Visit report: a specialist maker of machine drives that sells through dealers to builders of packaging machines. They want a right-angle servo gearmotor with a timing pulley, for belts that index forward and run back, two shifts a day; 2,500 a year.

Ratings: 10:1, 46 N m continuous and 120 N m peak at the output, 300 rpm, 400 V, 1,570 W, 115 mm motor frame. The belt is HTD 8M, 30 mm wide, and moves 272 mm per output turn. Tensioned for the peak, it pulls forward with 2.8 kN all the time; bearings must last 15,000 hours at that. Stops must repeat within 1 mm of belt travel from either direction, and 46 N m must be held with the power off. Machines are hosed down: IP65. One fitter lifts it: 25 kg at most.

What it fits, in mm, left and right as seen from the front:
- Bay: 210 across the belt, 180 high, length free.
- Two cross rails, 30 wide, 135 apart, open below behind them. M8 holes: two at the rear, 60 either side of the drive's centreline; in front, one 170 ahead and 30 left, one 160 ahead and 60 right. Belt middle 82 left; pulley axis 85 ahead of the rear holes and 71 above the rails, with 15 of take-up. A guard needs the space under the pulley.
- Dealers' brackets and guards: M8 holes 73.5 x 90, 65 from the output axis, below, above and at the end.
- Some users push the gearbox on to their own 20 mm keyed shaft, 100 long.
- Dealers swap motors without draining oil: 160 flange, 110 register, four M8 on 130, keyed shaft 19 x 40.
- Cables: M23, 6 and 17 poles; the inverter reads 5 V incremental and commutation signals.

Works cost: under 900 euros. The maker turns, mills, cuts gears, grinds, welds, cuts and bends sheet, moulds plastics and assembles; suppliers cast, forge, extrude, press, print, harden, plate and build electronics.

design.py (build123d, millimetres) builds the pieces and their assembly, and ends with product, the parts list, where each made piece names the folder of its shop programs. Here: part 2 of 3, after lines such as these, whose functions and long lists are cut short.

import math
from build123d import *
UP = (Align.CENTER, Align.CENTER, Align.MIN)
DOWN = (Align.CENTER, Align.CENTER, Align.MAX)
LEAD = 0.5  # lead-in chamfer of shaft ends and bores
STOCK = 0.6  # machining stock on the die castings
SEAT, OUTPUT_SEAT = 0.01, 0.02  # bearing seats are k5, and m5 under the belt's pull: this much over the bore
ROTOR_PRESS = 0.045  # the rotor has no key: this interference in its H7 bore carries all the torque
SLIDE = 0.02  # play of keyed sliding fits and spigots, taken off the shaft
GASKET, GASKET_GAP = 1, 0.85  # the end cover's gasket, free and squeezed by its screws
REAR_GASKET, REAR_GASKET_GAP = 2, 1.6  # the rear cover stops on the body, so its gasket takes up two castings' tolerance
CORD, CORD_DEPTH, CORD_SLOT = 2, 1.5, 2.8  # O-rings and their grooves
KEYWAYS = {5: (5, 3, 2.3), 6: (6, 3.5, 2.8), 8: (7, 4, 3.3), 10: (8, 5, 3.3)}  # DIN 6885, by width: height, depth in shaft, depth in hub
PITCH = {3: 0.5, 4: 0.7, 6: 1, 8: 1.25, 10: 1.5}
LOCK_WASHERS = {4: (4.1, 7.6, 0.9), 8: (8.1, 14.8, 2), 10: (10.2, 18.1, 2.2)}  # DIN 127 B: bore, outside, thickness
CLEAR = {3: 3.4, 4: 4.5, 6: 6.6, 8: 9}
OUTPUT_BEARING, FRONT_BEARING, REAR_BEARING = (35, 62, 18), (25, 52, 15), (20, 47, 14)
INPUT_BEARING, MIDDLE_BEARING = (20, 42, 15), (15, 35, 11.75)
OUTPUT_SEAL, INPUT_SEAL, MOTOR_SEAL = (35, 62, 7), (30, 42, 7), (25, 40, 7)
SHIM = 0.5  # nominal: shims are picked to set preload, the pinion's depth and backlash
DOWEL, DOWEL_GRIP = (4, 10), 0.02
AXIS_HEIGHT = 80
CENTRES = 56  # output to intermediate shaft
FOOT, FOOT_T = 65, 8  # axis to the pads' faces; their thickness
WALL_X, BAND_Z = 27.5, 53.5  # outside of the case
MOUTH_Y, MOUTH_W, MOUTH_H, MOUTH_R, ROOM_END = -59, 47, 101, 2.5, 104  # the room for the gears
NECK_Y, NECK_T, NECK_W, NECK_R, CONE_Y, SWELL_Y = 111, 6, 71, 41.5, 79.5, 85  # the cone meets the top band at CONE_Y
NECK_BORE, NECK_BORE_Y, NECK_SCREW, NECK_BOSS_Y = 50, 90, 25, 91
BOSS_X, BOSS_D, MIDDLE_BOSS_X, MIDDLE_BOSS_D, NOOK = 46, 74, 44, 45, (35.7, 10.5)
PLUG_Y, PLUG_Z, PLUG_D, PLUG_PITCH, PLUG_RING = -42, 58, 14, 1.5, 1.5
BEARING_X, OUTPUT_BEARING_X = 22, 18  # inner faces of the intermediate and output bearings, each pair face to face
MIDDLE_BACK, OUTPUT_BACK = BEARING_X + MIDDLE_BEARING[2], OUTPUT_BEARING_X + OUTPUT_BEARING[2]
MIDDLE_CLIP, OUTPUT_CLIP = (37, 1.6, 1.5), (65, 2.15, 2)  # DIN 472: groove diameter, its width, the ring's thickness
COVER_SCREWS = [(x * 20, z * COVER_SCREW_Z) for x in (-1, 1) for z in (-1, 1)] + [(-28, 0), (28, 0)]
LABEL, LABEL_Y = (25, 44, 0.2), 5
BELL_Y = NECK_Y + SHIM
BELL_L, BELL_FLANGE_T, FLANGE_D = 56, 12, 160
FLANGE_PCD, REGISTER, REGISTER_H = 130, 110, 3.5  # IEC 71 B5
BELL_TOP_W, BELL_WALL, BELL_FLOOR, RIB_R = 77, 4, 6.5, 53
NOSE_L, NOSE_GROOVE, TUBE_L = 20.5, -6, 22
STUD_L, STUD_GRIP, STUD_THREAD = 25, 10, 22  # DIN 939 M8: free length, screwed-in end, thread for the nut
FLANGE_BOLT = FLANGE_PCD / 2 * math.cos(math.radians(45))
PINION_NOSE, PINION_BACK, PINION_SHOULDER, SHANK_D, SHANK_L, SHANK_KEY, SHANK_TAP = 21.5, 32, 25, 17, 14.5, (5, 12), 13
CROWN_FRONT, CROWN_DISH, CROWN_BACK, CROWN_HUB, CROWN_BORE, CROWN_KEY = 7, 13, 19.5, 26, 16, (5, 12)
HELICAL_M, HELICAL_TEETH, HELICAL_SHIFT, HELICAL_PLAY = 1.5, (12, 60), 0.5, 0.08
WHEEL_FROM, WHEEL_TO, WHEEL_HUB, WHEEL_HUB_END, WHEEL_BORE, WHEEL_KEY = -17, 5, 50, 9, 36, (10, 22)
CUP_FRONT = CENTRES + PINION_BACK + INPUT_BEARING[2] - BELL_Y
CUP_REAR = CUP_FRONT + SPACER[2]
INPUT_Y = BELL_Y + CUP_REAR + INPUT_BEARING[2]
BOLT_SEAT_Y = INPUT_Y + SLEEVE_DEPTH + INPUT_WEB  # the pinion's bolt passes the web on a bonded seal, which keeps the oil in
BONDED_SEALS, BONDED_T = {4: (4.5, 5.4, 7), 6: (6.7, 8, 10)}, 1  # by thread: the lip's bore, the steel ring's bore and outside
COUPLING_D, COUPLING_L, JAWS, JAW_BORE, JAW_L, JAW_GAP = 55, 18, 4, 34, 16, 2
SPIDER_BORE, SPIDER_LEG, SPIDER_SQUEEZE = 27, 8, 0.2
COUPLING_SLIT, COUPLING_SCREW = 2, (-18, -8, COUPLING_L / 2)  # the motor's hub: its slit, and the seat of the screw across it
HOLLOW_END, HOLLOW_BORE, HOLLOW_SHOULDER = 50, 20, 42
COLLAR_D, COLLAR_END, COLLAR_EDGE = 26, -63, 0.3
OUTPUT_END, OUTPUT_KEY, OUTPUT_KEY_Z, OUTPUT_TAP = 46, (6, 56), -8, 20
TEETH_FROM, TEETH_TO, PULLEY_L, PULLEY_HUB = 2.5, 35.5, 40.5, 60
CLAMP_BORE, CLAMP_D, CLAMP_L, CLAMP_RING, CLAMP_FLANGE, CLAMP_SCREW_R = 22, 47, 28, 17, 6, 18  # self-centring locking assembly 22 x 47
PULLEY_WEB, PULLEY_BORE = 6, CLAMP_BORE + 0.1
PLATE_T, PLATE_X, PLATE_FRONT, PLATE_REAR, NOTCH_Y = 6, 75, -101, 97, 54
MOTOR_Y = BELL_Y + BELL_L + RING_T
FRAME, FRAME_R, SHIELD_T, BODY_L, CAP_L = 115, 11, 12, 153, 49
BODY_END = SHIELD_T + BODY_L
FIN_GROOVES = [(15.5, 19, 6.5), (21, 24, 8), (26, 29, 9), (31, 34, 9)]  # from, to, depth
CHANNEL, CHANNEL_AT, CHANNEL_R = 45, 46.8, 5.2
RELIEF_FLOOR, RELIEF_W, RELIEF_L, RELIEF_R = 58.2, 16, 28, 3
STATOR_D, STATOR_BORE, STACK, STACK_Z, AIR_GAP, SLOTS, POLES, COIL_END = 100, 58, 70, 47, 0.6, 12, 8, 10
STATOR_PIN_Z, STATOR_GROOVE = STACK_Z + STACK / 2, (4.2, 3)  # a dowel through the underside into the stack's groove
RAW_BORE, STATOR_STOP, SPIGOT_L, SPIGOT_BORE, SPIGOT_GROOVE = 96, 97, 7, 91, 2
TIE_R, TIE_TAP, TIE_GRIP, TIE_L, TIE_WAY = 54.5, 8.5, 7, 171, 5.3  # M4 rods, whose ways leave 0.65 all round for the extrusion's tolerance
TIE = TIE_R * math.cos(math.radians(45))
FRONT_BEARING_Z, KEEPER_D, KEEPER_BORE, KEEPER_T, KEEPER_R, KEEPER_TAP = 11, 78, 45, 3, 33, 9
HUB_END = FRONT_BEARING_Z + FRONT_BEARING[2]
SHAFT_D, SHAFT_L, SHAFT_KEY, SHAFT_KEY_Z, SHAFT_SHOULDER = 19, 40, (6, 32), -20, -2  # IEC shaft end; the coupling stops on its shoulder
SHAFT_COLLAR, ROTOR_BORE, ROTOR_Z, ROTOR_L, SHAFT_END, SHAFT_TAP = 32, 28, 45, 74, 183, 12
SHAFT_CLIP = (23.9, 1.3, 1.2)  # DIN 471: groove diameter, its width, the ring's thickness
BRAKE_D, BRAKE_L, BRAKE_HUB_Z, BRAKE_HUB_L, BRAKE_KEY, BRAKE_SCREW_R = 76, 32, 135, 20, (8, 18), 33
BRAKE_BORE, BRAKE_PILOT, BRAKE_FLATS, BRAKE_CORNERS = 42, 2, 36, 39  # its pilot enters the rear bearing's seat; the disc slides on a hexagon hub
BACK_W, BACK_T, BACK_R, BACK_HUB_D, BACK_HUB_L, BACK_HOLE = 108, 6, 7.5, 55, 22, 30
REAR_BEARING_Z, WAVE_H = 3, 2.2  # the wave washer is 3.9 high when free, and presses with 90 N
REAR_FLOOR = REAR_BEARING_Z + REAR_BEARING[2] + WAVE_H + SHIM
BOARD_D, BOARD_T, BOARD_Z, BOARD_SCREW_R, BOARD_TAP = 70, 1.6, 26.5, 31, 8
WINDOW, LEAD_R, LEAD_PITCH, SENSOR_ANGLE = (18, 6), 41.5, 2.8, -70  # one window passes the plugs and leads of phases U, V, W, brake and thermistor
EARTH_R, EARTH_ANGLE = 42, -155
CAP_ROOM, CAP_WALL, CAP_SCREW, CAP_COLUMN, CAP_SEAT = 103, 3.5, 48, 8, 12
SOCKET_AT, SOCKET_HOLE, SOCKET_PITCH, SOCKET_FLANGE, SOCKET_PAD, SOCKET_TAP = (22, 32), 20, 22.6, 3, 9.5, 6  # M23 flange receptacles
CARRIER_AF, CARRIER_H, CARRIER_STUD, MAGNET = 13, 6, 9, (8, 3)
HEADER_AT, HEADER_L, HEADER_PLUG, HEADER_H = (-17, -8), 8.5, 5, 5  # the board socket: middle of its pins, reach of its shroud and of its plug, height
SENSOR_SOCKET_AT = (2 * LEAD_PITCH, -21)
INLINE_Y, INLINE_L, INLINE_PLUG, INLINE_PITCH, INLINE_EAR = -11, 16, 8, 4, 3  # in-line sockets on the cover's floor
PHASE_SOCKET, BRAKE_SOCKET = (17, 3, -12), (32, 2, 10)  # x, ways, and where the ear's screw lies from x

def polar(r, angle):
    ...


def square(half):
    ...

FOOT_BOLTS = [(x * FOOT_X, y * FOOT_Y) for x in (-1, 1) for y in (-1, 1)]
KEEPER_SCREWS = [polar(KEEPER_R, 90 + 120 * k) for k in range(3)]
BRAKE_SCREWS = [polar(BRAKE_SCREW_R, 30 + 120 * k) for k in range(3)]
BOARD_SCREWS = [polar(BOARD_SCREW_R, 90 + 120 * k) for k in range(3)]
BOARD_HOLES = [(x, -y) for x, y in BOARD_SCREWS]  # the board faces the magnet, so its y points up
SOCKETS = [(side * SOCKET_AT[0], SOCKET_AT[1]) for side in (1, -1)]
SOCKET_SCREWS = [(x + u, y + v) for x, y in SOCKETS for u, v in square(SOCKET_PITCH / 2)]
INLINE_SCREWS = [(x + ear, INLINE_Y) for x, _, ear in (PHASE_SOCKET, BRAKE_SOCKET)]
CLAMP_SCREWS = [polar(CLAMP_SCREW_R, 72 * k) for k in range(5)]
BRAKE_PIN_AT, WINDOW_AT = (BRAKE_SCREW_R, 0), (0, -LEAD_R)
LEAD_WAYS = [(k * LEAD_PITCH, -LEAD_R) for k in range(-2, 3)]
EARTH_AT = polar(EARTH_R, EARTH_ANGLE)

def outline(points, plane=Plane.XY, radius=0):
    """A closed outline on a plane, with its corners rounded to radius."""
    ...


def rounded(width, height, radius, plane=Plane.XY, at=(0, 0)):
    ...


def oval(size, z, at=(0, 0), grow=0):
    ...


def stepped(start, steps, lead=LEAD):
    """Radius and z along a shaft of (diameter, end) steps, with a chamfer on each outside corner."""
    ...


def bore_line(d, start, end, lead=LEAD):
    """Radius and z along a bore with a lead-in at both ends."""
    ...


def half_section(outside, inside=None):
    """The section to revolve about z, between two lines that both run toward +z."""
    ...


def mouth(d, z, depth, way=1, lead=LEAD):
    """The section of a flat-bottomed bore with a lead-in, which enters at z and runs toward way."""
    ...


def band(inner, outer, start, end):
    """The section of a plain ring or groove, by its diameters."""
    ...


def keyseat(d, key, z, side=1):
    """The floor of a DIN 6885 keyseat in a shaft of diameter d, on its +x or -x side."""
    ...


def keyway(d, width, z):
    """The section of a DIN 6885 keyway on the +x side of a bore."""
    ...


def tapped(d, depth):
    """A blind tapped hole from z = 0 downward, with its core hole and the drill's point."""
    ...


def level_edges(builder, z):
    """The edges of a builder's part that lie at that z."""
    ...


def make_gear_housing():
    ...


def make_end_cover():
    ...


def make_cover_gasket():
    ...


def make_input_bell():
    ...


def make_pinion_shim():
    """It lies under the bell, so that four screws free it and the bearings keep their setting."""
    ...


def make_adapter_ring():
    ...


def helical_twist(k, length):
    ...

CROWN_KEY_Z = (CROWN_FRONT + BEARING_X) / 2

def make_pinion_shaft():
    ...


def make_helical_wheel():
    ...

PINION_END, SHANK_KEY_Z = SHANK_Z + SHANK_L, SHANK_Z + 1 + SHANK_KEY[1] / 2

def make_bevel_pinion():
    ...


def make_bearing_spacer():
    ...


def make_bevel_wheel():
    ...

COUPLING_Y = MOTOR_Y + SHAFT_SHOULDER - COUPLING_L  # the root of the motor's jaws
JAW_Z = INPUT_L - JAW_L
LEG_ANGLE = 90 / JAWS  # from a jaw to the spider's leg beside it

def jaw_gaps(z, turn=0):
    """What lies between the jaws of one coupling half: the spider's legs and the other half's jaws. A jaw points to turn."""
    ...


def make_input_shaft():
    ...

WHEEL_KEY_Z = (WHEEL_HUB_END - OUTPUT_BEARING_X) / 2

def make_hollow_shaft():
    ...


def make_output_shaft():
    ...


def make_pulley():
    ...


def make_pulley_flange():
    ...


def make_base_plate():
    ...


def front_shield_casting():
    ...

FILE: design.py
def spigot_line(z, way):
    """A shield's face at z and its spigot for the body's bore, from the rim inward."""
    r, end = (STATOR_D - SLIDE) / 2, z + way * SPIGOT_L
    return [(FRAME, z), (r, z), (r, end - way * 0.8), (r - 0.8, end)]


def cord_groove(z, way):
    return band(STATOR_D - 2 * CORD_DEPTH, STATOR_D, z + way * SPIGOT_GROOVE, z + way * (SPIGOT_GROOVE + CORD_SLOT))


def make_front_shield():
    keeper_hole, tie_hole, register = tapped(4, KEEPER_TAP), tapped(4, TIE_TAP), (REGISTER - SLIDE) / 2
    with BuildPart() as shield:
        add(front_shield_casting())
        turned = [(0, 0), (register - 10, 0), (register - 10, -REGISTER_H), (register - LEAD, -REGISTER_H), (register, LEAD - REGISTER_H), (register, 0), (FRAME, 0), *spigot_line(SHIELD_T, 1)]
        revolve(outline(turned + [(KEEPER_R + 8, SHIELD_T + SPIGOT_L), (KEEPER_R + 8, HUB_END), (0, HUB_END)], Plane.XZ), Axis.Z, mode=Mode.INTERSECT)
        revolve(cord_groove(SHIELD_T, 1), Axis.Z, mode=Mode.SUBTRACT)
        revolve(mouth(FRONT_BEARING[1], HUB_END, FRONT_BEARING[2], -1), Axis.Z, mode=Mode.SUBTRACT)
        revolve(mouth(MOTOR_SEAL[1], 0, HUB_END), Axis.Z, mode=Mode.SUBTRACT)
        with Locations(*square(FLANGE_BOLT)):
            Hole(CLEAR[8] / 2)
        with Locations(*[(x, y, HUB_END) for x, y in KEEPER_SCREWS]):
            add(keeper_hole, mode=Mode.SUBTRACT)
        with Locations(*[(x, y, SHIELD_T) for x, y in square(TIE)]):
            add(tie_hole, mode=Mode.SUBTRACT)
    return shield.part


def body_section():
    """The extruded section: a flat band and eight grooves on each side, and a channel along each corner."""
    with BuildSketch() as section:
        Rectangle(FRAME, FRAME)
        for turn in range(0, 360, 90):
            with Locations(Rot(0, 0, turn)):
                for start, end, depth in FIN_GROOVES:
                    with Locations(*[(side * (start + end) / 2, FRAME / 2) for side in (-1, 1)]):
                        SlotOverall(2 * depth, end - start, 90, mode=Mode.SUBTRACT)
                with Locations((CHANNEL, CHANNEL)):
                    Rectangle(FRAME, FRAME, align=Align.MIN, mode=Mode.SUBTRACT)
        with Locations(*square(CHANNEL_AT)):
            Circle(CHANNEL_R, mode=Mode.SUBTRACT)
        fillet([v for v in section.vertices() if max(abs(v.X), abs(v.Y)) > FRAME / 2 - 0.01 or abs(min(abs(v.X), abs(v.Y)) - CHANNEL) < 0.01], 0.5)
        Circle(RAW_BORE / 2, mode=Mode.SUBTRACT)
        with Locations(*square(TIE)):
            Circle(TIE_WAY / 2, mode=Mode.SUBTRACT)
    return section.sketch


STATOR_SEAT = STATOR_D - 0.12  # shrink fit, bored to JS7, which grips until the body reaches 110 C
RELIEF_RISE = 16


def make_motor_body():
    """Its bore and both end faces are bare metal: they earth the stator through the shields, which the tie rods clamp on."""
    with BuildPart() as body:
        extrude(body_section(), BODY_L)
        Hole(STATOR_STOP / 2)
        revolve(mouth(STATOR_D, 0, SPIGOT_L + 1, 1, 1), Axis.Z, mode=Mode.SUBTRACT)
        revolve(mouth(STATOR_D, BODY_L, BODY_END - STACK_Z - STACK, -1, 1), Axis.Z, mode=Mode.SUBTRACT)
        revolve(band(0, STATOR_SEAT, STACK_Z - SHIELD_T, BODY_L), Axis.Z, mode=Mode.SUBTRACT)
        for angle in range(45, 360, 90):  # the corners are cut back for the flange screws
            floor = Plane((*polar(RELIEF_FLOOR, angle), 0), x_dir=(0, 0, 1), z_dir=(*polar(1, angle), 0))
            loft([rounded(2 * (RELIEF_L + up), RELIEF_W + 2 * up, RELIEF_R + up, floor.offset(up)) for up in (0, RELIEF_RISE)], ruled=True, mode=Mode.SUBTRACT)
        with Locations(Plane((0, FRAME / 2, STATOR_PIN_Z - SHIELD_T), z_dir=(0, 1, 0))):
            Hole((DOWEL[0] - DOWEL_GRIP) / 2, DOWEL[1])
    return body.part


def rear_shield_casting():
    low, seat, spigot = -STOCK, REAR_BEARING[1] / 2 - STOCK, STATOR_D / 2 + STOCK
    with BuildPart() as shield:
        extrude(rounded(BACK_W, BACK_W, BACK_R, Plane.XY.offset(low)), BACK_T - low, taper=2)
        revolve(half_section([(spigot - 0.1, low - SPIGOT_L), (spigot + 0.1, low)], [(SPIGOT_BORE / 2 - 0.5, low - SPIGOT_L), (SPIGOT_BORE / 2 - 0.9, low)]), Axis.Z)
        for places, d, top in (([(0, 0)], BACK_HUB_D + 1, BACK_HUB_L), (BOARD_SCREWS, 9, BOARD_Z + STOCK)):
            with Locations(*[(x, y, BACK_T) for x, y in places]):
                Cone(d / 2, d / 2 - 0.5, top - BACK_T, align=UP)
        floor = REAR_FLOOR - STOCK
        revolve(half_section([(seat + 0.1, low), (seat - 0.5, floor), (BACK_HOLE / 2, floor), (BACK_HOLE / 2 + 0.2, BACK_HUB_L)]), Axis.Z, mode=Mode.SUBTRACT)
        loft([oval(WINDOW, low, WINDOW_AT), oval(WINDOW, BACK_T, WINDOW_AT, 0.2)], ruled=True, mode=Mode.SUBTRACT)
    return shield.part


def make_rear_shield():
    board_hole = tapped(3, BOARD_TAP)
    with BuildPart() as shield:
        add(rear_shield_casting())
        turned = [(FRAME, BOARD_Z), *spigot_line(0, -1), (SPIGOT_BORE / 2, -SPIGOT_L), (SPIGOT_BORE / 2, 0), (0, 0), (0, BOARD_Z)]
        revolve(outline(turned, Plane.XZ), Axis.Z, mode=Mode.INTERSECT)
        revolve(cord_groove(0, -1), Axis.Z, mode=Mode.SUBTRACT)
        revolve(mouth(REAR_BEARING[1], 0, REAR_FLOOR), Axis.Z, mode=Mode.SUBTRACT)
        for places, d in ((square(TIE) + BRAKE_SCREWS, CLEAR[4]), ([BRAKE_PIN_AT], DOWEL[0] - DOWEL_GRIP), (square(CAP_SCREW) + [EARTH_AT], 4)):
            with Locations(*places):
                Hole(d / 2)
        with Locations(*[(x, y, BOARD_Z) for x, y in BOARD_SCREWS]):
            add(board_hole, mode=Mode.SUBTRACT)
    return shield.part


def cap_room(plane=Plane.XY):
    """The rear cover's room, between the columns for its screws."""
    with BuildSketch(plane) as room:
        Rectangle(CAP_ROOM, CAP_ROOM)
        with Locations(*square(CAP_SCREW)):
            Circle(CAP_COLUMN, mode=Mode.SUBTRACT)
        fillet(room.vertices(), 2)
    return room.sketch


def rear_cover_casting():
    ledge = BACK_T + REAR_GASKET_GAP
    with BuildPart() as cover:
        extrude(rounded(FRAME, FRAME, FRAME_R), CAP_L, taper=0.7)
        fillet(cover.faces().sort_by(Axis.Z)[-1].edges(), 3)
        # inside and rear face
        extrude(rounded(BACK_W + 1.2, BACK_W + 1.2, BACK_R + 0.6), ledge, taper=3, mode=Mode.SUBTRACT)
        extrude(cap_room(Plane.XY.offset(ledge)), CAP_L - CAP_WALL - ledge, taper=1.5, mode=Mode.SUBTRACT)
        fillet(level_edges(cover, CAP_L - CAP_WALL), 1.5)
        for at in SOCKETS:
            extrude(rounded(31, 31, 4, Plane.XY.offset(CAP_L - CAP_WALL), at), CAP_WALL - SOCKET_PAD, taper=5)
        with Locations(*[(x, y, CAP_L - SOCKET_PAD) for x, y in INLINE_SCREWS]):  # bosses for the in-line sockets
            Cone(3.5, 4, SOCKET_PAD - CAP_WALL, align=UP)
        with Locations(*[(x, y, CAP_L) for x, y in SOCKETS]):
            Cone(SOCKET_HOLE / 2 + 0.4, SOCKET_HOLE / 2, SOCKET_PAD, align=DOWN, mode=Mode.SUBTRACT)
        with Locations(*[(x, y, CAP_L) for x, y in square(CAP_SCREW)]):
            Cone(4, 5, CAP_L - CAP_SEAT, align=DOWN, mode=Mode.SUBTRACT)
    return cover.part


def make_rear_cover():
    socket_hole = tapped(3, SOCKET_TAP)
    with BuildPart() as cover:
        add(rear_cover_casting())
        with Locations(*square(CAP_SCREW)):
            Hole(CLEAR[4] / 2)
        with Locations(*[(x, y, CAP_L) for x, y in SOCKET_SCREWS], *[Plane((x, y, CAP_L - SOCKET_PAD), z_dir=(0, 0, -1)) for x, y in INLINE_SCREWS]):
            add(socket_hole, mode=Mode.SUBTRACT)  # blind, to keep water out
    return cover.part


def make_rear_gasket():
    with BuildPart() as gasket:
        extrude(rounded(BACK_W, BACK_W, BACK_R), REAR_GASKET)
        extrude(cap_room(), REAR_GASKET, mode=Mode.SUBTRACT)
        with Locations(*square(CAP_SCREW)):
            Hole(CLEAR[4] / 2)
    return gasket.part


MOTOR_SHAFT_STEPS = [(SHAFT_D - SLIDE, SHAFT_SHOULDER), (FRONT_BEARING[0] + SEAT, HUB_END), (SHAFT_COLLAR, ROTOR_Z), (ROTOR_BORE + ROTOR_PRESS, ROTOR_Z + ROTOR_L), (ROTOR_BORE - 0.6, BRAKE_HUB_Z),
                     (FRONT_BEARING[0] - SLIDE, BODY_END + REAR_BEARING_Z), (REAR_BEARING[0] + SEAT, SHAFT_END)]
SHAFT_GROOVES = [FRONT_BEARING_Z - SHAFT_CLIP[1], BRAKE_HUB_Z + BRAKE_HUB_L]
BRAKE_KEY_Z = BRAKE_HUB_Z + BRAKE_HUB_L / 2


def make_motor_shaft():
    end_hole = tapped(6, SHAFT_TAP)
    with BuildPart() as shaft:
        revolve(half_section(stepped(-SHAFT_L, MOTOR_SHAFT_STEPS)), Axis.Z)
        for z in SHAFT_GROOVES:
            revolve(band(SHAFT_CLIP[0], SHAFT_COLLAR, z, z + SHAFT_CLIP[1]), Axis.Z, mode=Mode.SUBTRACT)
        extrude(keyseat(SHAFT_D, SHAFT_KEY, SHAFT_KEY_Z), SHAFT_D, mode=Mode.SUBTRACT)
        extrude(keyseat(FRONT_BEARING[0], BRAKE_KEY, BRAKE_KEY_Z), SHAFT_D, mode=Mode.SUBTRACT)
        with Locations((0, 0, SHAFT_END), Plane((0, 0, -SHAFT_L), z_dir=(0, 0, -1))):
            add(end_hole, mode=Mode.SUBTRACT)
    return shaft.part


def make_bearing_keeper():
    with BuildPart() as keeper:
        with BuildSketch():
            Circle(KEEPER_D / 2)
            Circle(KEEPER_BORE / 2, mode=Mode.SUBTRACT)
            with Locations(*KEEPER_SCREWS):
                Circle(CLEAR[4] / 2, mode=Mode.SUBTRACT)
        extrude(amount=KEEPER_T)
    return keeper.part


CARRIER_RELIEF = (4.6, 2)
CARRIER_POCKET = MAGNET[0] + 0.1


def make_magnet_carrier():
    with BuildPart() as carrier:
        with BuildSketch():
            RegularPolygon(CARRIER_AF / 2, 6, major_radius=False)
        extrude(amount=CARRIER_H)
        revolve(half_section(stepped(-CARRIER_STUD, [(6, 1)], 0.8)), Axis.Z)  # M6
        revolve(band(CARRIER_RELIEF[0], 7, -CARRIER_RELIEF[1], 0), Axis.Z, mode=Mode.SUBTRACT)
        with Locations((0, 0, CARRIER_H)):
            Cylinder(CARRIER_POCKET / 2, MAGNET[1], align=DOWN, mode=Mode.SUBTRACT)
    return carrier.part


def make_encoder_board():
    with BuildPart() as board:
        Cylinder(BOARD_D / 2, BOARD_T, align=UP)
        with Locations(*BOARD_HOLES):
            Hole(1.6)
    return board.part


# Bought units


def make_stator():
    bore, yoke = STATOR_BORE / 2, STATOR_D / 2 - 7
    with BuildPart() as stator:
        with BuildSketch():
            Circle(STATOR_D / 2)
            Circle(yoke, mode=Mode.SUBTRACT)
            with PolarLocations(bore - 2, SLOTS):
                Polygon((0, -6), (3.5, -6.6), (5, -4.5), (17, -4.5), (17, 4.5), (5, 4.5), (3.5, 6.6), (0, 6), align=None)  # teeth with their tips
            Circle(bore, mode=Mode.SUBTRACT)
            with Locations((0, STATOR_D / 2)):
                Rectangle(STATOR_GROOVE[0], 2 * STATOR_GROOVE[1], mode=Mode.SUBTRACT)  # the laminations' locating groove
        extrude(amount=STACK)
    return stator.part


def make_winding():
    inner, outer = STATOR_BORE / 2 + 3.2, STATOR_D / 2 - 8.5
    with BuildPart() as coil:
        loft([rounded(width, STACK + 2 * COIL_END, 7, Plane.YZ.offset(r), (0, STACK / 2)) for r, width in ((inner, 16.4), (outer, 21))], ruled=True)
        extrude(rounded(9, STACK + 4, 2, Plane.YZ, (0, STACK / 2)), STATOR_D, mode=Mode.SUBTRACT)
    with BuildPart() as winding:
        with PolarLocations(0, SLOTS):
            add(coil.part)
        revolve(band(2 * inner + 6, 2 * outer + 5, STACK + COIL_END - 1, STACK + COIL_END + 2), Axis.Z)  # ring that joins the coils in star
    return winding.part


def make_rotor():
    outer = STATOR_BORE / 2 - AIR_GAP
    with BuildPart() as rotor:
        revolve(half_section([(outer - 3.5, 0), (outer - 3.5, ROTOR_L)], bore_line(ROTOR_BORE, 0, ROTOR_L)), Axis.Z)
        with BuildSketch(Plane.XY.offset(STACK_Z - ROTOR_Z)):  # magnets
            Circle(outer)
            Circle(outer - 4, mode=Mode.SUBTRACT)
            with PolarLocations(outer, POLES):
                Rectangle(10, 3, mode=Mode.SUBTRACT)
        extrude(amount=STACK)
        for z in (STACK_Z - ROTOR_Z - 1, STACK_Z - ROTOR_Z + STACK):  # end bands
            revolve(band(2 * outer - 8, 2 * outer, z, z + 1), Axis.Z)
    return rotor.part


def make_brake():
    with BuildPart() as brake:
        for start, end in ((0, 4), (9.2, 14), (14.2, BRAKE_L)):  # friction plate, armature, coil body
            revolve(band(BRAKE_BORE, BRAKE_D, start, end), Axis.Z)
        pilot = stepped(BRAKE_L - 1, [(REAR_BEARING[1] - SLIDE, BRAKE_L + BRAKE_PILOT)])
        revolve(half_section(pilot, [(BRAKE_BORE / 2, z) for _, z in (pilot[0], pilot[-1])]), Axis.Z)
        with PolarLocations(BRAKE_D / 2 - 4, 3, 90):
            Cylinder(3.5, BRAKE_L, align=UP)  # spacer sleeves
        with Locations(*[(x, y, BRAKE_L) for x, y in BRAKE_SCREWS]):
            Hole(2, 10)
        with Locations((*BRAKE_PIN_AT, BRAKE_L)):
            Hole(DOWEL[0] / 2 + 0.1, DOWEL[1] / 2 + 1)
    return brake.part


def make_brake_disc():
    with BuildPart() as disc:
        revolve(band(0, 59, 4.05, 9.15), Axis.Z)
        extrude(hexagon(BRAKE_FLATS + 2 * SLIDE), BRAKE_L, mode=Mode.SUBTRACT)
    return disc.part


def make_brake_hub():
    with BuildPart() as hub:
        extrude(hexagon(BRAKE_FLATS), BRAKE_HUB_L)
        revolve(half_section(stepped(0, [(BRAKE_CORNERS, BRAKE_HUB_L)], 2), bore_line(FRONT_BEARING[0], 0, BRAKE_HUB_L)), Axis.Z, mode=Mode.INTERSECT)
        extrude(keyway(FRONT_BEARING[0], BRAKE_KEY[0], 0), BRAKE_HUB_L, mode=Mode.SUBTRACT)
    return hub.part


def make_coupling_hub():
    """The motor's half of the jaw coupling: keyed, slit, and drawn shut by one screw."""
    with BuildPart() as hub:
        revolve(half_section(stepped(-JAW_L, [(COUPLING_D, COUPLING_L)], 0.8)), Axis.Z)
        extrude(jaw_gaps(-JAW_L, 2 * LEG_ANGLE), JAW_L, mode=Mode.SUBTRACT)
        revolve(half_section(bore_line(SHAFT_D - SLIDE, 0, COUPLING_L)), Axis.Z, mode=Mode.SUBTRACT)
        extrude(keyway(SHAFT_D, SHAFT_KEY[0], 0), COUPLING_L, mode=Mode.SUBTRACT)
        Box(COUPLING_D, COUPLING_SLIT, COUPLING_L, align=(Align.MAX, Align.CENTER, Align.MIN), mode=Mode.SUBTRACT)
        with Locations(Plane(COUPLING_SCREW, z_dir=(0, -1, 0))):
            Cylinder(5.5, COUPLING_D, align=UP, mode=Mode.SUBTRACT)
            Cylinder(CLEAR[6] / 2, -COUPLING_SCREW[1], align=DOWN, mode=Mode.SUBTRACT)
            Cylinder(6 / 2, COUPLING_D, align=DOWN, mode=Mode.SUBTRACT)
    return hub.part


def make_coupling_spider():
    """Its legs are squeezed between the jaws, so that it has no backlash; z = 0 on the root of the input shaft's jaws."""
    with BuildPart() as spider:
        with BuildSketch(Plane.XY.offset(JAW_GAP)):
            Circle(JAW_BORE / 2 - 0.5)
            with PolarLocations(0, JAWS, LEG_ANGLE, 180):
                Rectangle(COUPLING_D - 2, SPIDER_LEG + SPIDER_SQUEEZE)
            Circle(SPIDER_BORE / 2, mode=Mode.SUBTRACT)
        extrude(amount=JAW_L - JAW_GAP)
        chamfer(level_edges(spider, JAW_GAP) + level_edges(spider, JAW_L), 0.8)
        with PolarLocations((JAW_BORE + COUPLING_D) / 4, 2 * JAWS, LEG_ANGLE):  # nubs keep the halves apart
            Cylinder(2, JAW_L + JAW_GAP, align=UP)
    return spider.part


def clamp_taper(z):
    """Radius and z on the cone between the locking assembly's two rings."""
    return CLAMP_BORE / 2 + 1.2 + z * math.tan(math.radians(4)), z


def make_clamp_sleeve():
    """Inner ring of the locking assembly, as it is tightened."""
    under, rim = CLAMP_L - CLAMP_FLANGE, CLAMP_D / 2 - 0.2
    with BuildPart() as sleeve:
        revolve(half_section([clamp_taper(1), clamp_taper(under), (rim, under), (rim, CLAMP_L)], bore_line(CLAMP_BORE - SLIDE, 1, CLAMP_L)), Axis.Z)
        Box(CLAMP_D, 1.5, CLAMP_L, align=(Align.MAX, Align.CENTER, Align.MIN), mode=Mode.SUBTRACT)
        with Locations(*CLAMP_SCREWS):
            Hole(CLEAR[6] / 2)
    return sleeve.part


def make_clamp_ring():
    """Outer ring of the locking assembly, which five screws draw up the sleeve's cone."""
    with BuildPart() as ring:
        revolve(half_section(stepped(0, [(CLAMP_D, CLAMP_RING)]), [clamp_taper(0), clamp_taper(CLAMP_RING)]), Axis.Z)
        Box(CLAMP_D, 1.5, CLAMP_RING, align=(Align.MAX, Align.CENTER, Align.MIN), mode=Mode.SUBTRACT)
        with Locations(*CLAMP_SCREWS):
            Hole(6 / 2)
    return ring.part


def make_receptacle(pins, pin_d, pin_circle):
    with BuildPart() as socket:
        extrude(rounded(28, 28, 2.5), SOCKET_FLANGE)
        revolve(half_section(stepped(-8, [(SOCKET_HOLE - 0.4, 1), (21, 8), (23, 20)])), Axis.Z)
        revolve(mouth(18, 20, 13, -1), Axis.Z, mode=Mode.SUBTRACT)
        with Locations((0, 9, 7)):
            Box(2, 2, 12, align=UP)  # keying rib
        with Locations((0, 0, -10)):
            with PolarLocations(pin_circle, pins):
                Cylinder(pin_d / 2, 26, align=UP)
        with Locations(*square(SOCKET_PITCH / 2)):
            Hole(1.6)
    return socket.part


def make_header(ways):
    """A shrouded side-entry socket with ways pins in a row; its plug enters from +y."""
    with BuildPart() as header:
        with Locations((0, -2.5, 0)):
            Box(2 * ways + 3, HEADER_L + 2.5, HEADER_H, align=(Align.CENTER, Align.MIN, Align.MIN))
        with Locations((0, HEADER_L, HEADER_H / 2)):
            Box(2 * ways + 1, 2 * HEADER_PLUG, HEADER_H - 1.2)  # the keyed plug
    return header.part


def make_inline_socket(ways, ear):
    """A wire-to-wire socket that one screw holds by its ear; its keyed plug enters from -y, and is slim enough to pass the rear shield's window."""
    width, high = INLINE_PITCH * ways + 3, INLINE_EAR + SOCKET_PAD - CAP_WALL
    with BuildPart() as socket:
        with Locations((0, 0, -INLINE_EAR)):
            Box(width, INLINE_L, high, align=UP)
        with BuildSketch():
            SlotCenterPoint((ear / 2, 0), (ear, 0), 7)
            with Locations((ear, 0)):
                Circle(1.6, mode=Mode.SUBTRACT)
        extrude(amount=-INLINE_EAR)
        with Locations((0, -INLINE_L / 2, high / 2 - INLINE_EAR)):
            Box(width - 2.4, 2 * INLINE_PLUG, WINDOW[1] - 0.4)
    return socket.part


def make_thermistor():
    with BuildPart() as bead:
        Box(4, 6, 2.5, align=UP)
        fillet(bead.edges().filter_by(Axis.Z), 1.5)
    return bead.part


def make_ring_terminal():
    with BuildPart() as terminal:
        with BuildSketch():
            Circle(4)
            Rectangle(4, 9, align=(Align.CENTER, Align.MIN))
            Circle(2.15, mode=Mode.SUBTRACT)
        extrude(amount=0.8)
        with Locations((0, 11, 2)):
            Cylinder(2, 9, rotation=(90, 0, 0))
    return terminal.part


# Standard parts


def make_inner_ring(size):
    bore, outside, width = size
    with BuildPart() as ring:
        revolve(half_section([(bore / 2 + 4.3, 0), (bore / 2 + 4.3, width)], bore_line(bore, 0, width, 0.6)), Axis.Z)
        with Locations((0, 0, width / 2)):
            Torus((bore + outside) / 4, 3.53, mode=Mode.SUBTRACT)  # raceway
    return ring.part


def make_outer_ring(size):
    """Outer ring of a sealed ball bearing, with the balls and seals as one band."""
    bore, outside, width = size
    inner, lip = bore / 2 + 4.35, outside / 2 - 3.5
    with BuildPart() as ring:
        revolve(half_section(stepped(0, [(outside, width)], 0.6), [(lip, 0), (lip, 0.3), (inner, 0.3), (inner, width - 0.3), (lip, width - 0.3), (lip, width)]), Axis.Z)
        with Locations((0, 0, width / 2)):
            Torus((bore + outside) / 4, 3.5)
    return ring.part


# cone and cup width, rollers, raceway and roller angle, apex, its distance
TAPERS = {MIDDLE_BEARING: (11, 10, 14, 13.134, 11.067, -57.987, 65.118), INPUT_BEARING: (15, 12, 16, 14, 12, -64.5, 73.6), OUTPUT_BEARING: (18, 14, 21, 16.8, 15, -78, 88.6)}


def make_cup(size):
    _, width, _, angle, _, apex, _ = TAPERS[size]
    slope = math.tan(math.radians(angle))
    with BuildPart() as cup:
        revolve(half_section(stepped(0, [(size[1], width)], 0.6), [(0.04 + (z - apex) * slope, z) for z in (0, width)]), Axis.Z)
    return cup.part


def make_cone(size):
    """Inner ring of a taper roller bearing with its rollers; z = 0 is the back of its cup."""
    bore, _, total = size
    width, _, rollers, angle, lean, apex, reach = TAPERS[size]
    half, long = math.radians(angle - lean), 0.62 * width
    race = [((z - apex) * math.tan(math.radians(lean) - half) + 0.08, z) for z in (total - width, total - 0.15 * width)]
    with BuildPart() as cone:
        revolve(half_section([*race, (race[1][0] + 1.5, race[1][1]), (race[1][0] + 1.5, total)], bore_line(bore, total - width, total, 0.6)), Axis.Z)
        with Locations(*[Rot(0, 0, 360 * k / rollers) * Pos(0, 0, apex) * Rot(0, lean, 0) * Pos(0, 0, reach) for k in range(rollers)]):
            Cone((reach - long / 2) * math.tan(half), (reach + long / 2) * math.tan(half), long)
    return cone.part

def make_lip_seal(size, dust_lip=False):
    """The air side lies on z = 0; the lips are as they sit on the shaft."""
    r, room, width = size[0] / 2, (size[1] - size[0]) / 2, size[2]
    case = [(0.93, 0), (1, 0.1), (1, 0.9), (0.93, 1), (0.76, 1), (0.72, 0.95), (0.72, 0.28)]
    lip = [(0.3, 0.28), (0.25, 0.42), (0.3, 0.56), (0.38, 0.6), (0.38, 0.88), (0.3, 0.95), (0.23, 0.95), (0, 0.72), (0.205, 0.28), *[(0.2, 0.22), (0, 0.07), (0.04, 0.02), (0.2, 0.08)] * dust_lip, (0.22, 0)]
    with BuildPart() as seal:
        revolve(outline([(r + a * room, b * width) for a, b in case] + [(r + a * width, b * width) for a, b in lip], Plane.XZ), Axis.Z)
    return seal.part


def make_sealing_cap():
    with BuildPart() as cap:
        revolve(half_section(stepped(0, [(MIDDLE_BEARING[1], 7)])), Axis.Z)
        revolve(band(0, MIDDLE_BEARING[1] - 4, 1.5, 7), Axis.Z, mode=Mode.SUBTRACT)
    return cap.part


def make_bore_circlip(size, wide, lug, gap):
    groove, _, thickness = size
    r = groove / 2
    with BuildPart() as clip:
        with BuildSketch():
            Circle(r)
            with Locations((0, -0.2 * wide)):
                Circle(r - 0.8 * wide, mode=Mode.SUBTRACT)
            with Locations((0, lug - r + 0.8)):
                Rectangle(gap + 10, lug + 1, align=(Align.CENTER, Align.MAX))
            Circle(r, mode=Mode.INTERSECT)
            Rectangle(gap, groove, align=(Align.CENTER, Align.MAX), mode=Mode.SUBTRACT)
            with Locations(*[(side * (gap / 2 + 2.3), lug - r - 1.6) for side in (-1, 1)]):
                Circle(1.1, mode=Mode.SUBTRACT)
        extrude(amount=thickness)
    return clip.part


def make_shaft_circlip():
    r = SHAFT_CLIP[0] / 2
    with BuildPart() as clip:
        with BuildSketch():
            with Locations((0, 0.6)):
                Circle(r + 2.4)
            Rectangle(12.2, r + 3.6, align=(Align.CENTER, Align.MAX))
            Circle(r, mode=Mode.SUBTRACT)
            Rectangle(4.2, 2 * r, align=(Align.CENTER, Align.MAX), mode=Mode.SUBTRACT)
            with Locations((-4.1, -r - 1.7), (4.1, -r - 1.7)):
                Circle(1, mode=Mode.SUBTRACT)
        extrude(amount=SHAFT_CLIP[2])
    return clip.part


def make_wave_washer():
    wave = (WAVE_H - 0.6) / 2
    inner, outer = (Edge.make_spline([(*polar(d / 2, a), wave + wave * math.cos(math.radians(3 * a))) for a in range(0, 360, 10)], periodic=True) for d in (39.2, 46.6))
    with BuildPart() as washer:
        extrude(Face.make_surface_from_curves(inner, outer), 0.6, dir=(0, 0, 1))
    return washer.part


def make_washer(bore, outside, thickness):
    with BuildPart() as washer:
        revolve(band(bore, outside, 0, thickness), Axis.Z)
    return washer.part


def make_lock_washer(d):
    """Pressed flat, as it lies under a tight screw."""
    _, outside, thickness = LOCK_WASHERS[d]
    with BuildPart() as washer:
        add(make_washer(*LOCK_WASHERS[d]))
        Box(outside, 0.5, thickness, align=(Align.MIN, Align.CENTER, Align.MIN), mode=Mode.SUBTRACT)
    return washer.part


def make_dowel_pin():
    with BuildPart() as pin:
        revolve(half_section(stepped(0, [DOWEL], 0.4)), Axis.Z)
    return pin.part


def make_seal_ring(d):
    """The steel of a bonded seal."""
    return make_washer(*BONDED_SEALS[d][1:], BONDED_T)


def make_seal_lip(d):
    """The rubber of a bonded seal, before it is squeezed."""
    bore, ring, _ = BONDED_SEALS[d]
    half = [(bore / 2, 0.3), (bore / 2 + 0.1, -0.15), (bore / 2 + 0.25, -0.15), (ring / 2 - 0.01, 0)]
    with BuildPart() as lip:
        revolve(outline(half + [(r, BONDED_T - z) for r, z in reversed(half)], Plane.XZ), Axis.Z)
    return lip.part


def make_lead_bush():
    """Slit, so that it closes round the leads once their plugs are through; its bead snaps behind the rear shield."""
    with BuildPart() as bush:
        extrude(oval(WINDOW, 0, grow=1), 1)
        extrude(oval(WINDOW, 0), -BACK_T)
        extrude(oval(WINDOW, -BACK_T, grow=0.45), -1.5, taper=25)
        extrude(oval(WINDOW, 1, grow=-1), -2 * BACK_T, mode=Mode.SUBTRACT)
        Box(0.3, WINDOW[1], 3 * BACK_T, align=(Align.CENTER, Align.MAX, Align.CENTER), mode=Mode.SUBTRACT)
    return bush.part


def make_o_ring(bore):
    with BuildPart() as ring:
        Torus((bore + CORD) / 2, CORD / 2)
    return ring.part


def make_key(key):
    with BuildPart() as part:
        with BuildSketch():
            SlotOverall(key[1], key[0])
        extrude(amount=KEYWAYS[key[0]][0])
    return part.part


def hexagon(flats, z=0):
    with BuildSketch(Plane.XY.offset(z)) as sketch:
        RegularPolygon(flats / 2, 6, major_radius=False)
    return sketch.sketch


def shank(d, length, top=0):
    lead = min(0.12 * d, 0.6)
    return [(d / 2 - lead, -length), (d / 2, lead - length), (d / 2, top)]


def make_cap_screw(d, length):
    head, socket = {3: (5.5, 2.5), 4: (7, 3), 6: (10, 5), 8: (13, 6), 10: (16, 8)}[d]
    with BuildPart() as screw:
        revolve(half_section(shank(d, length) + [(head / 2, 0), (head / 2, 0.9 * d), (head / 2 - 0.09 * d, d)]), Axis.Z)
        extrude(hexagon(socket, d), -0.55 * d, mode=Mode.SUBTRACT)
    return screw.part


def make_countersunk_screw(length):
    with BuildPart() as screw:
        revolve(half_section(shank(4, length, -2.48) + [(4.48, 0)]), Axis.Z)
        extrude(hexagon(2.5), -1.76, mode=Mode.SUBTRACT)
    return screw.part


def hexagon_head(flats, height):
    r, edge = flats / 2, 0.06 * flats
    with BuildPart() as head:
        extrude(hexagon(flats), height)
        revolve(half_section([(r, 0), (1.21 * r, edge), (1.21 * r, height - edge), (r, height)]), Axis.Z, mode=Mode.INTERSECT)
    return head.part


def make_hexagon_bolt(d, length):
    with BuildPart() as bolt:
        add(hexagon_head(*{6: (10, 4), 8: (13, 5.3)}[d]))
        revolve(half_section(shank(d, length)), Axis.Z)
    return bolt.part


def make_nut():
    """ISO 4032 M8."""
    with BuildPart() as nut:
        add(hexagon_head(13, 6.8))
        Hole(8 / 2)
    return nut.part


def make_dome_nut():
    """DIN 1587 M4: it closes the tie rod's thread against water."""
    dome, high, thread_depth = 6.6 / 2, 8, 4.8
    with BuildPart() as nut:
        add(hexagon_head(7, 3.2))
        Cylinder(dome, high, align=UP)
        fillet(level_edges(nut, high), dome - 0.2)
        Cylinder(4 / 2, thread_depth, align=UP, mode=Mode.SUBTRACT)
    return nut.part


def make_tie_rod():
    with BuildPart() as rod:
        revolve(half_section(shank(4, TIE_L)), Axis.Z)
    return rod.part


def make_stud():
    """z = 0 where its short thread runs out on the ring's face."""
    with BuildPart() as stud:
        revolve(half_section(stepped(-STUD_GRIP, [(8, STUD_L)], 0.6)), Axis.Z)
    return stud.part


def make_oil_plug():
    r = PLUG_D / 2
    with BuildPart() as plug:
        revolve(half_section([(r - 1, -12), (r, -11), (r, 0), (9.5, 0), (9.5, 2.5), (9, 3)]), Axis.Z)
        extrude(hexagon(6, 3), -7, mode=Mode.SUBTRACT)
    return plug.part


def make_magnet():
    with BuildPart() as magnet:
        revolve(half_section(stepped(0, [MAGNET], 0.2)), Axis.Z)
    return magnet.part


def make_label():
    with BuildPart() as label:
        extrude(rounded(*LABEL[:2], 1.5), LABEL[2])
    return label.part


# Places: each turns a piece's z along one axis of the product


def along_x(x, y=0, way=1, turn=0):
    return Pos(x, y, AXIS_HEIGHT) * Rot(0, 90 * way, 0) * Rot(0, 0, turn)


def along_y(y, at=(0, 0), way=1):
    """at is in the coordinates of the motor's pieces, whose y points down."""
    return Pos(at[0], y, AXIS_HEIGHT - at[1]) * Rot(-90 * way, 0, 0)


def in_seat(shaft, d, key, z, side=1):
    return shaft * Plane((side * (d / 2 - KEYWAYS[key[0]][1]), 0, z), x_dir=(0, 0, 1), z_dir=(side, 0, 0)).location


if __name__ == "__main__":
    centre = Pos(0, 0, AXIS_HEIGHT)
    back_y = MOTOR_Y + BODY_END
    rear_y = back_y + CAP_L
    flange_y = BELL_Y + BELL_L - BELL_FLANGE_T
    plate_z = AXIS_HEIGHT - FOOT - PLATE_T
    pad_z = plate_z + PLATE_T + FOOT_T
    board_y = back_y + BOARD_Z + BOARD_T
    inline_y = rear_y - SOCKET_PAD
    cup_places = [along_y(BELL_Y + CUP_FRONT, way=-1), along_y(BELL_Y + CUP_REAR)]
    middle_places = [along_x(side * MIDDLE_BACK, CENTRES, -side) for side in (-1, 1)]
    output_places = [along_x(side * OUTPUT_BACK, way=-side) for side in (-1, 1)]
    # a tooth of the wheel, which points at the pinion, meets a gap; a tooth of the bevel wheel meets a gap of its pinion
    wheel_turn = -(helical_twist(0, BEARING_X + WHEEL_FROM) + 180 / HELICAL_TEETH[0]) * HELICAL_TEETH[0] / HELICAL_TEETH[1]
    output, middle = along_x(0, turn=wheel_turn), along_x(0, CENTRES)
    pulley = output * Pos(0, 0, COLLAR_END) * Rot(180, 0, 0)
    clamp = pulley * Pos(0, 0, PULLEY_WEB)
    motor, pinion, coupling = along_y(MOTOR_Y), along_y(CENTRES), along_y(COUPLING_Y)

    cup, cone, middle_cup, middle_cone = make_cup(INPUT_BEARING), make_cone(INPUT_BEARING), make_cup(MIDDLE_BEARING), make_cone(MIDDLE_BEARING)
    output_outer, output_inner, output_seal = make_cup(OUTPUT_BEARING), make_cone(OUTPUT_BEARING), make_lip_seal(OUTPUT_SEAL, True)
    output_shim, middle_shim = make_washer(50, 62, SHIM), make_washer(25, 35, SHIM)
    output_clip, middle_clip, shaft_clip = make_bore_circlip(OUTPUT_CLIP, 5.5, 7.3, 8.1), make_bore_circlip(MIDDLE_CLIP, 3.4, 5.4, 6.8), make_shaft_circlip()
    cap, flange, nut, stud, foot_bolt, motor_ring = make_sealing_cap(), make_pulley_flange(), make_nut(), make_stud(), make_hexagon_bolt(8, 25), make_o_ring(STATOR_D - 2 * CORD_DEPTH)
    cover_screw, screw_m6, flange_screw, tie_rod = make_countersunk_screw(16), make_cap_screw(6, 20), make_cap_screw(8, 20), make_tie_rod()
    screw_m4, screw_m3, keeper_screw, lock_washer = make_cap_screw(4, 12), make_cap_screw(3, 8), make_cap_screw(4, 10), make_lock_washer(8)
    tie_nut, seal_ring, seal_lip, dowel = make_dome_nut(), make_seal_ring(4), make_seal_lip(4), make_dowel_pin()

    assembly = Compound(children=[
        centre * make_gear_housing(),  # Gear housing-1
        along_y(-FOOT) * make_end_cover(),  # End cover-1
        along_y(MOUTH_Y - GASKET) * make_cover_gasket(),  # Cover gasket-1
        *[along_y(-FOOT, at, -1) * cover_screw for at in COVER_SCREWS],  # Cover screw
        centre * Pos(0, PLUG_Y, PLUG_Z) * make_washer(PLUG_D + 0.2, 18, PLUG_RING),  # Plug ring-1
        centre * Pos(0, PLUG_Y, PLUG_Z + PLUG_RING) * make_oil_plug(),  # Oil plug-1
        centre * Pos(0, LABEL_Y, BAND_Z) * make_label(),  # Rating label-1
        Pos(0, 0, plate_z) * make_base_plate(),  # Base plate-1
        *[Pos(x, y, plate_z) * Rot(180, 0, 90) * foot_bolt for x, y in FOOT_BOLTS],  # Foot bolt
        *[Pos(x, y, pad_z) * lock_washer for x, y in FOOT_BOLTS],  # Foot washer
        *[Pos(x, y, pad_z + LOCK_WASHERS[8][2]) * Rot(0, 0, 90) * nut for x, y in FOOT_BOLTS],  # Foot nut
        output * make_hollow_shaft(),  # Hollow shaft-1
        output * Rot(0, 0, 180) * make_helical_wheel(),  # Helical wheel-1
        in_seat(output, WHEEL_BORE, WHEEL_KEY, WHEEL_KEY_Z, -1) * make_key(WHEEL_KEY),  # Wheel key-1
        *[place * output_outer for place in output_places],  # Output bearing outer
        *[place * output_inner for place in output_places],  # Output bearing inner
        *[along_x(side * OUTPUT_BACK, way=side) * output_shim for side in (-1, 1)],  # Output shim
        *[along_x(side * (OUTPUT_BACK + SHIM), way=side) * output_clip for side in (-1, 1)],  # Output circlip
        *[along_x(side * BOSS_X, way=-side) * output_seal for side in (-1, 1)],  # Output seal
        output * make_output_shaft(),  # Output shaft-1
        in_seat(output, HOLLOW_BORE, OUTPUT_KEY, OUTPUT_KEY_Z) * make_key(OUTPUT_KEY),  # Output key-1
        along_x(HOLLOW_END) * make_washer(10.5, 30, 2.5),  # Draw washer-1
        along_x(HOLLOW_END + 2.5) * make_lock_washer(10),  # Spring washer-1
        along_x(HOLLOW_END + 2.5 + LOCK_WASHERS[10][2]) * make_cap_screw(10, 25),  # Draw screw-1
        pulley * make_pulley(),  # Pulley-1
        pulley * Pos(0, 0, TEETH_FROM) * Rot(180, 0, 0) * flange,  # Pulley flange-1
        pulley * Pos(0, 0, TEETH_TO) * flange,  # Pulley flange-2
        clamp * make_clamp_sleeve(),  # Pulley clamp sleeve-1
        clamp * make_clamp_ring(),  # Pulley clamp ring-1
        *[clamp * Pos(x, y, CLAMP_L) * screw_m6 for x, y in CLAMP_SCREWS],  # Pulley clamp screw
        middle * make_pinion_shaft(),  # Pinion shaft-1
        middle * make_bevel_wheel(),  # Bevel wheel-1
        in_seat(middle, CROWN_BORE, CROWN_KEY, CROWN_KEY_Z) * make_key(CROWN_KEY),  # Bevel wheel key-1
        *[place * middle_cup for place in middle_places],  # Middle bearing cup
        *[place * middle_cone for place in middle_places],  # Middle bearing cone
        *[along_x(side * MIDDLE_BACK, CENTRES, side) * middle_shim for side in (-1, 1)],  # Middle shim
        *[along_x(side * (MIDDLE_BACK + SHIM), CENTRES, side) * middle_clip for side in (-1, 1)],  # Middle circlip
        *[along_x(side * MIDDLE_BOSS_X, CENTRES, -side) * cap for side in (-1, 1)],  # Sealing cap
        along_y(NECK_Y) * make_pinion_shim(),  # Pinion shim-1
        along_y(BELL_Y) * make_input_bell(),  # Input bell-1
        along_y(BELL_Y + NOSE_GROOVE + CORD_SLOT / 2) * make_o_ring(NECK_BORE - 2 * CORD_DEPTH),  # Bell O-ring-1
        *[along_y(BELL_Y + BELL_FLOOR, at) * screw_m6 for at in square(NECK_SCREW)],  # Bell screw
        *[place * cup for place in cup_places],  # Input bearing cup
        *[place * cone for place in cup_places],  # Input bearing cone
        along_y(BELL_Y + CUP_FRONT) * make_bearing_spacer(),  # Bearing spacer-1
        along_y(BELL_Y + TUBE_L, way=-1) * make_lip_seal(INPUT_SEAL),  # Input seal-1
        pinion * make_bevel_pinion(),  # Bevel pinion-1
        in_seat(pinion, SHANK_D, SHANK_KEY, SHANK_KEY_Z) * make_key(SHANK_KEY),  # Pinion key-1
        along_y(INPUT_Y) * make_input_shaft(),  # Input shaft-1
        along_y(BOLT_SEAT_Y) * make_seal_ring(6),  # Bolt seal ring-1
        along_y(BOLT_SEAT_Y) * make_seal_lip(6),  # Bolt seal lip-1
        along_y(BOLT_SEAT_Y + BONDED_T) * make_hexagon_bolt(6, 16),  # Pinion bolt-1
        along_y(INPUT_Y + JAW_Z) * make_coupling_spider(),  # Coupling spider-1
        coupling * make_coupling_hub(),  # Coupling hub-1
        coupling * Plane(COUPLING_SCREW, z_dir=(0, -1, 0)).location * screw_m6,  # Coupling screw-1
        along_y(BELL_Y + BELL_L) * make_adapter_ring(),  # Adapter ring-1
        *[along_y(BELL_Y + BELL_L, at, -1) * stud for at in square(FLANGE_BOLT)],  # Stud
        *[along_y(flange_y, at, -1) * lock_washer for at in square(FLANGE_BOLT)],  # Flange washer
        *[along_y(flange_y - LOCK_WASHERS[8][2], at, -1) * nut for at in square(FLANGE_BOLT)],  # Flange nut
        *[along_y(MOTOR_Y + SHIELD_T, at) * flange_screw for at in square(FLANGE_BOLT)],  # Flange screw
        motor * make_front_shield(),  # Front shield-1
        along_y(MOTOR_Y + MOTOR_SEAL[2], way=-1) * make_lip_seal(MOTOR_SEAL, True),  # Motor seal-1
        along_y(MOTOR_Y + FRONT_BEARING_Z) * make_outer_ring(FRONT_BEARING),  # Front bearing outer-1
        along_y(MOTOR_Y + FRONT_BEARING_Z) * make_inner_ring(FRONT_BEARING),  # Front bearing inner-1
        along_y(MOTOR_Y + HUB_END) * make_bearing_keeper(),  # Bearing keeper-1
        *[along_y(MOTOR_Y + HUB_END + KEEPER_T, at) * keeper_screw for at in KEEPER_SCREWS],  # Keeper screw
        motor * make_motor_shaft(),  # Motor shaft-1
        in_seat(motor, SHAFT_D, SHAFT_KEY, SHAFT_KEY_Z) * make_key(SHAFT_KEY),  # Motor key-1
        *[along_y(MOTOR_Y + z) * shaft_clip for z in (FRONT_BEARING_Z - SHAFT_CLIP[2], SHAFT_GROOVES[1])],  # Shaft circlip
        along_y(MOTOR_Y + ROTOR_Z) * make_rotor(),  # Rotor-1
        along_y(MOTOR_Y + SHIELD_T) * make_motor_body(),  # Motor body-1
        along_y(MOTOR_Y + STACK_Z) * make_stator(),  # Stator-1
        Pos(0, MOTOR_Y + STATOR_PIN_Z, AXIS_HEIGHT - FRAME / 2) * dowel,  # Stator pin-1
        along_y(MOTOR_Y + STACK_Z) * make_winding(),  # Winding-1
        along_y(MOTOR_Y + STACK_Z + STACK + COIL_END + 2, polar(LEAD_R, SENSOR_ANGLE)) * Rot(0, 0, SENSOR_ANGLE) * make_thermistor(),  # Thermistor-1
        *[along_y(y + way * (SPIGOT_GROOVE + CORD_SLOT / 2)) * motor_ring for y, way in ((MOTOR_Y + SHIELD_T, 1), (back_y, -1))],  # Motor O-ring
        along_y(back_y - BRAKE_L) * make_brake(),  # Brake-1
        along_y(back_y - BRAKE_L) * make_brake_disc(),  # Brake disc-1
        along_y(MOTOR_Y + BRAKE_HUB_Z) * make_brake_hub(),  # Brake hub-1
        along_y(back_y - DOWEL[1] / 2, BRAKE_PIN_AT) * dowel,  # Brake pin-1
        in_seat(motor, FRONT_BEARING[0], BRAKE_KEY, BRAKE_KEY_Z) * make_key(BRAKE_KEY),  # Brake key-1
        *[along_y(back_y + BACK_T, at) * screw_m4 for at in BRAKE_SCREWS],  # Brake screw
        along_y(back_y) * make_rear_shield(),  # Rear shield-1
        along_y(back_y + REAR_BEARING_Z) * make_outer_ring(REAR_BEARING),  # Rear bearing outer-1
        along_y(back_y + REAR_BEARING_Z) * make_inner_ring(REAR_BEARING),  # Rear bearing inner-1
        along_y(back_y + REAR_BEARING_Z + REAR_BEARING[2]) * make_wave_washer(),  # Wave washer-1
        along_y(back_y + REAR_FLOOR - SHIM) * make_washer(37, REAR_BEARING[1], SHIM),  # Wave shim-1
        *[along_y(MOTOR_Y + SHIELD_T - TIE_GRIP + TIE_L, at) * tie_rod for at in square(TIE)],  # Tie rod
        *[along_y(back_y + BACK_T, at) * seal_ring for at in square(TIE)],  # Bonded seal ring
        *[along_y(back_y + BACK_T, at) * seal_lip for at in square(TIE)],  # Bonded seal lip
        *[along_y(back_y + BACK_T + 1, at) * tie_nut for at in square(TIE)],  # Tie nut
        along_y(back_y + BACK_T, WINDOW_AT) * make_lead_bush(),  # Lead bush-1
        along_y(MOTOR_Y + SHAFT_END) * make_magnet_carrier(),  # Magnet carrier-1
        along_y(MOTOR_Y + SHAFT_END + CARRIER_H - MAGNET[1]) * make_magnet(),  # Encoder magnet-1
        along_y(board_y, way=-1) * make_encoder_board(),  # Encoder board-1
        along_y(board_y, HEADER_AT) * make_header(8),  # Board socket-1
        along_y(board_y, SENSOR_SOCKET_AT) * Rot(0, 0, 180) * make_header(2),  # Thermistor socket-1
        *[along_y(board_y, at) * screw_m3 for at in BOARD_SCREWS],  # Board screw
        along_y(back_y + BACK_T, EARTH_AT) * Rot(0, 0, EARTH_ANGLE) * make_ring_terminal(),  # Earth terminal-1
        along_y(back_y + BACK_T + 0.8, EARTH_AT) * make_lock_washer(4),  # Earth washer-1
        along_y(back_y + BACK_T + 0.8 + LOCK_WASHERS[4][2], EARTH_AT) * make_cap_screw(4, 8),  # Earth screw-1
        along_y(back_y + BACK_T - (REAR_GASKET - REAR_GASKET_GAP) / 2) * make_rear_gasket(),  # Rear gasket-1
        along_y(back_y) * make_rear_cover(),  # Rear cover-1
        *[along_y(back_y + CAP_SEAT, at) * screw_m4 for at in square(CAP_SCREW)],  # Rear cover screw
        along_y(rear_y, SOCKETS[0]) * make_receptacle(6, 2, 5),  # Power receptacle-1
        along_y(rear_y, SOCKETS[1]) * make_receptacle(17, 1, 6.5),  # Feedback receptacle-1
        *[along_y(rear_y + SOCKET_FLANGE, at) * screw_m3 for at in SOCKET_SCREWS],  # Receptacle screw
        along_y(inline_y, (PHASE_SOCKET[0], INLINE_Y)) * make_inline_socket(*PHASE_SOCKET[1:]),  # Phase socket-1
        along_y(inline_y, (BRAKE_SOCKET[0], INLINE_Y)) * make_inline_socket(*BRAKE_SOCKET[1:]),  # Brake socket-1
        *[along_y(inline_y - INLINE_EAR, at, -1) * screw_m3 for at in INLINE_SCREWS],  # Socket screw
    ])

    def made(folder, material, finish, **more):
        return {"folder": folder, "material": material, "finish": finish, **more}

    def bought(name, material, finish, grams, **more):
        return {"bought": name, "material": material, "finish": finish, "grams": grams, **more}

    def thread(male, d, start, end, pitch=None):
        return {"male": male, "d": d, "pitch": pitch or PITCH[d], "from": list(start), "to": list(end)}

    def key_piece(key):
        high = KEYWAYS[key[0]][0]
        return bought(f"parallel key DIN6885 A {key[0]} x {high} x {key[1]}, steel C45", "steel C45", "bright steel", round(key[0] * high * (key[1] - 0.2 * key[0]) * 0.00785, 1))

    def lock_piece(d, grams):
        return bought(f"spring lock washer M{d}, DIN 127 B, " + " x ".join(map(str, LOCK_WASHERS[d])), "zinc steel", "zinc steel", grams)

    def copies(name, count):
        return [f"{name}-{k + 1}" for k in range(count)]

    def put(names, way, travel):
        return {"put": [names] if isinstance(names, str) else names, "from": way, "travel": travel}

    def steered(name, *moves):
        return {"put": [name], "path": [list(move) for move in moves]}

    def lead(d, finish, *points):
        """A lead through (x and y on the motor's pieces, y of the product, direction) points."""
        return {"d": d, "finish": finish, "through": [["frame", [at[0], y, AXIS_HEIGHT - at[1]], way] for at, y, way in points]}

    def pin(socket, circle, angle):
        return tuple(a + b for a, b in zip(SOCKETS[socket], polar(circle, angle))), pins_y, REAR

    def tangent(angle, way=1):
        return [-polar(way, angle)[1], 0, -polar(way, angle)[0]]

    def round_the_hub(start, end, z, first_r, r, last_r):
        """Points of a service loop at z over the body's end."""
        way, count = math.copysign(1, end - start), math.ceil(abs(end - start) / 45)
        angles = [start + (end - start) * k / count for k in range(count + 1)]
        return [(polar(radius, a), back_y + z, tangent(a, way)) for a, radius in zip(angles, [first_r] + [r] * (count - 1) + [last_r])]

    def loop(k, x):
        """The k-th lead leaves the bush, runs nearly once round the hub, and rises beside the board to its plug at x."""
        z, start, end = BACK_T + 1 + BEND + k * LOOP_PITCH, LEAD_WAYS[k], (x, plug_tail - BEND)
        first, last = (math.degrees(math.atan2(at[1], at[0]) + way * BEND / math.hypot(*at)) for at, way in ((start, -1), (end, 1)))
        turns = round_the_hub(first, last - 360, z, math.hypot(*start), LOOP_R, math.hypot(*end))
        return [(start, back_y + z - BEND, REAR), *turns, (end, back_y + z + BEND, REAR), (end, socket_y - BEND, REAR), ((x, plug_tail), socket_y, BELOW)]

    def rise(socket, circle, angle, heading):
        """A lead comes in along heading, over the board, and turns up to its pin."""
        end, run = pin(socket, circle, angle), polar(1, heading)
        return [((end[0][0] - BEND * run[0], end[0][1] - BEND * run[1]), pins_y - BEND, [run[0], 0, -run[1]]), end]

    LEFT, RIGHT, FRONT, REAR, TOP, BELOW = [-1, 0, 0], [1, 0, 0], [0, -1, 0], [0, 1, 0], [0, 0, 1], [0, 0, -1]
    keys = list((output * Pos(1, 0, 0)).position - output.position)  # the way that the output's keyways point
    SIDES = (("1", LEFT), ("2", RIGHT))
    CAST, GEAR_STEEL, BEARING_STEEL = "aluminium A380", "case-hardening steel 16MnCr5", "bearing steel 100Cr6"
    PHOSPHATED = "#4b4b50 steel"
    MOTOR_SET = "frameless servo motor 100 x 70, 8 poles, 12 slots, 400 V, 3.5 A, 5 N m, 3000 rpm"
    BRAKE_SET = "spring-applied holding brake 6 N m, 24 V 12 W, 76 x 32, pilot 47"
    BONDED_SEAL = "bonded seal M4, 4.5 x 7 x 1, fkm, 400 bar"
    BOLT_SEAL = "bonded seal M6, self-centring, 6.7 x 10 x 1, fkm, 400 bar"
    TAPER_32007 = "taper roller bearing 32007, 35 x 62 x 18"
    CLAMP_SET = "self-centring locking assembly 22 x 47 x 28, a slit taper clamp for 360 N m"
    coil_y, pins_y = MOTOR_Y + STACK_Z + STACK + COIL_END + 2, rear_y - 10
    BEND = 8.5  # the radius of the leads' bends
    LOOP_R, LOOP_PITCH = 38.5, 2.6
    plug_tail, socket_tail, socket_y = INLINE_Y - INLINE_L / 2 - INLINE_PLUG, INLINE_Y + INLINE_L / 2, inline_y + 1.5
    phases = [(PHASE_SOCKET[0] + (k - 1) * INLINE_PITCH, angle, colour) for k, (angle, colour) in enumerate(((180, "brown plastic"), (240, "black plastic"), (300, "grey plastic")))]
    header_tail, header_y = HEADER_L + HEADER_PLUG, board_y + HEADER_H / 2
    barrel = tuple(a + b for a, b in zip(EARTH_AT, polar(15.5, EARTH_ANGLE + 90)))  # the earth terminal's end
    pulley_x = COLLAR_END - (TEETH_FROM + TEETH_TO) / 2

    product = {
        "name": "Right-angle servo gearmotor 10:1 with timing pulley",
        "yearly": 2500,
        "pieces": {
            "Gear housing": made("gear_housing", CAST, "#b4b7bc aluminium"),
            "End cover": made("end_cover", CAST, "#b4b7bc aluminium"),
            "Cover gasket": made("cover_gasket", "rubber NBR", "black rubber"),
            "Input bell": made("input_bell", CAST, "#b4b7bc aluminium"),
            "Pinion shim": made("pinion_shim", "stainless steel 304", "stainless steel"),
            "Bearing spacer": made("bearing_spacer", "steel C45", "ground steel"),
            "Input shaft": made("input_shaft", "alloy steel 42CrMo4", "ground steel"),
            "Bevel pinion": made("bevel_pinion", GEAR_STEEL, "steel"),
            "Bevel wheel": made("bevel_wheel", GEAR_STEEL, "steel"),
            "Pinion shaft": made("pinion_shaft", GEAR_STEEL, "steel"),
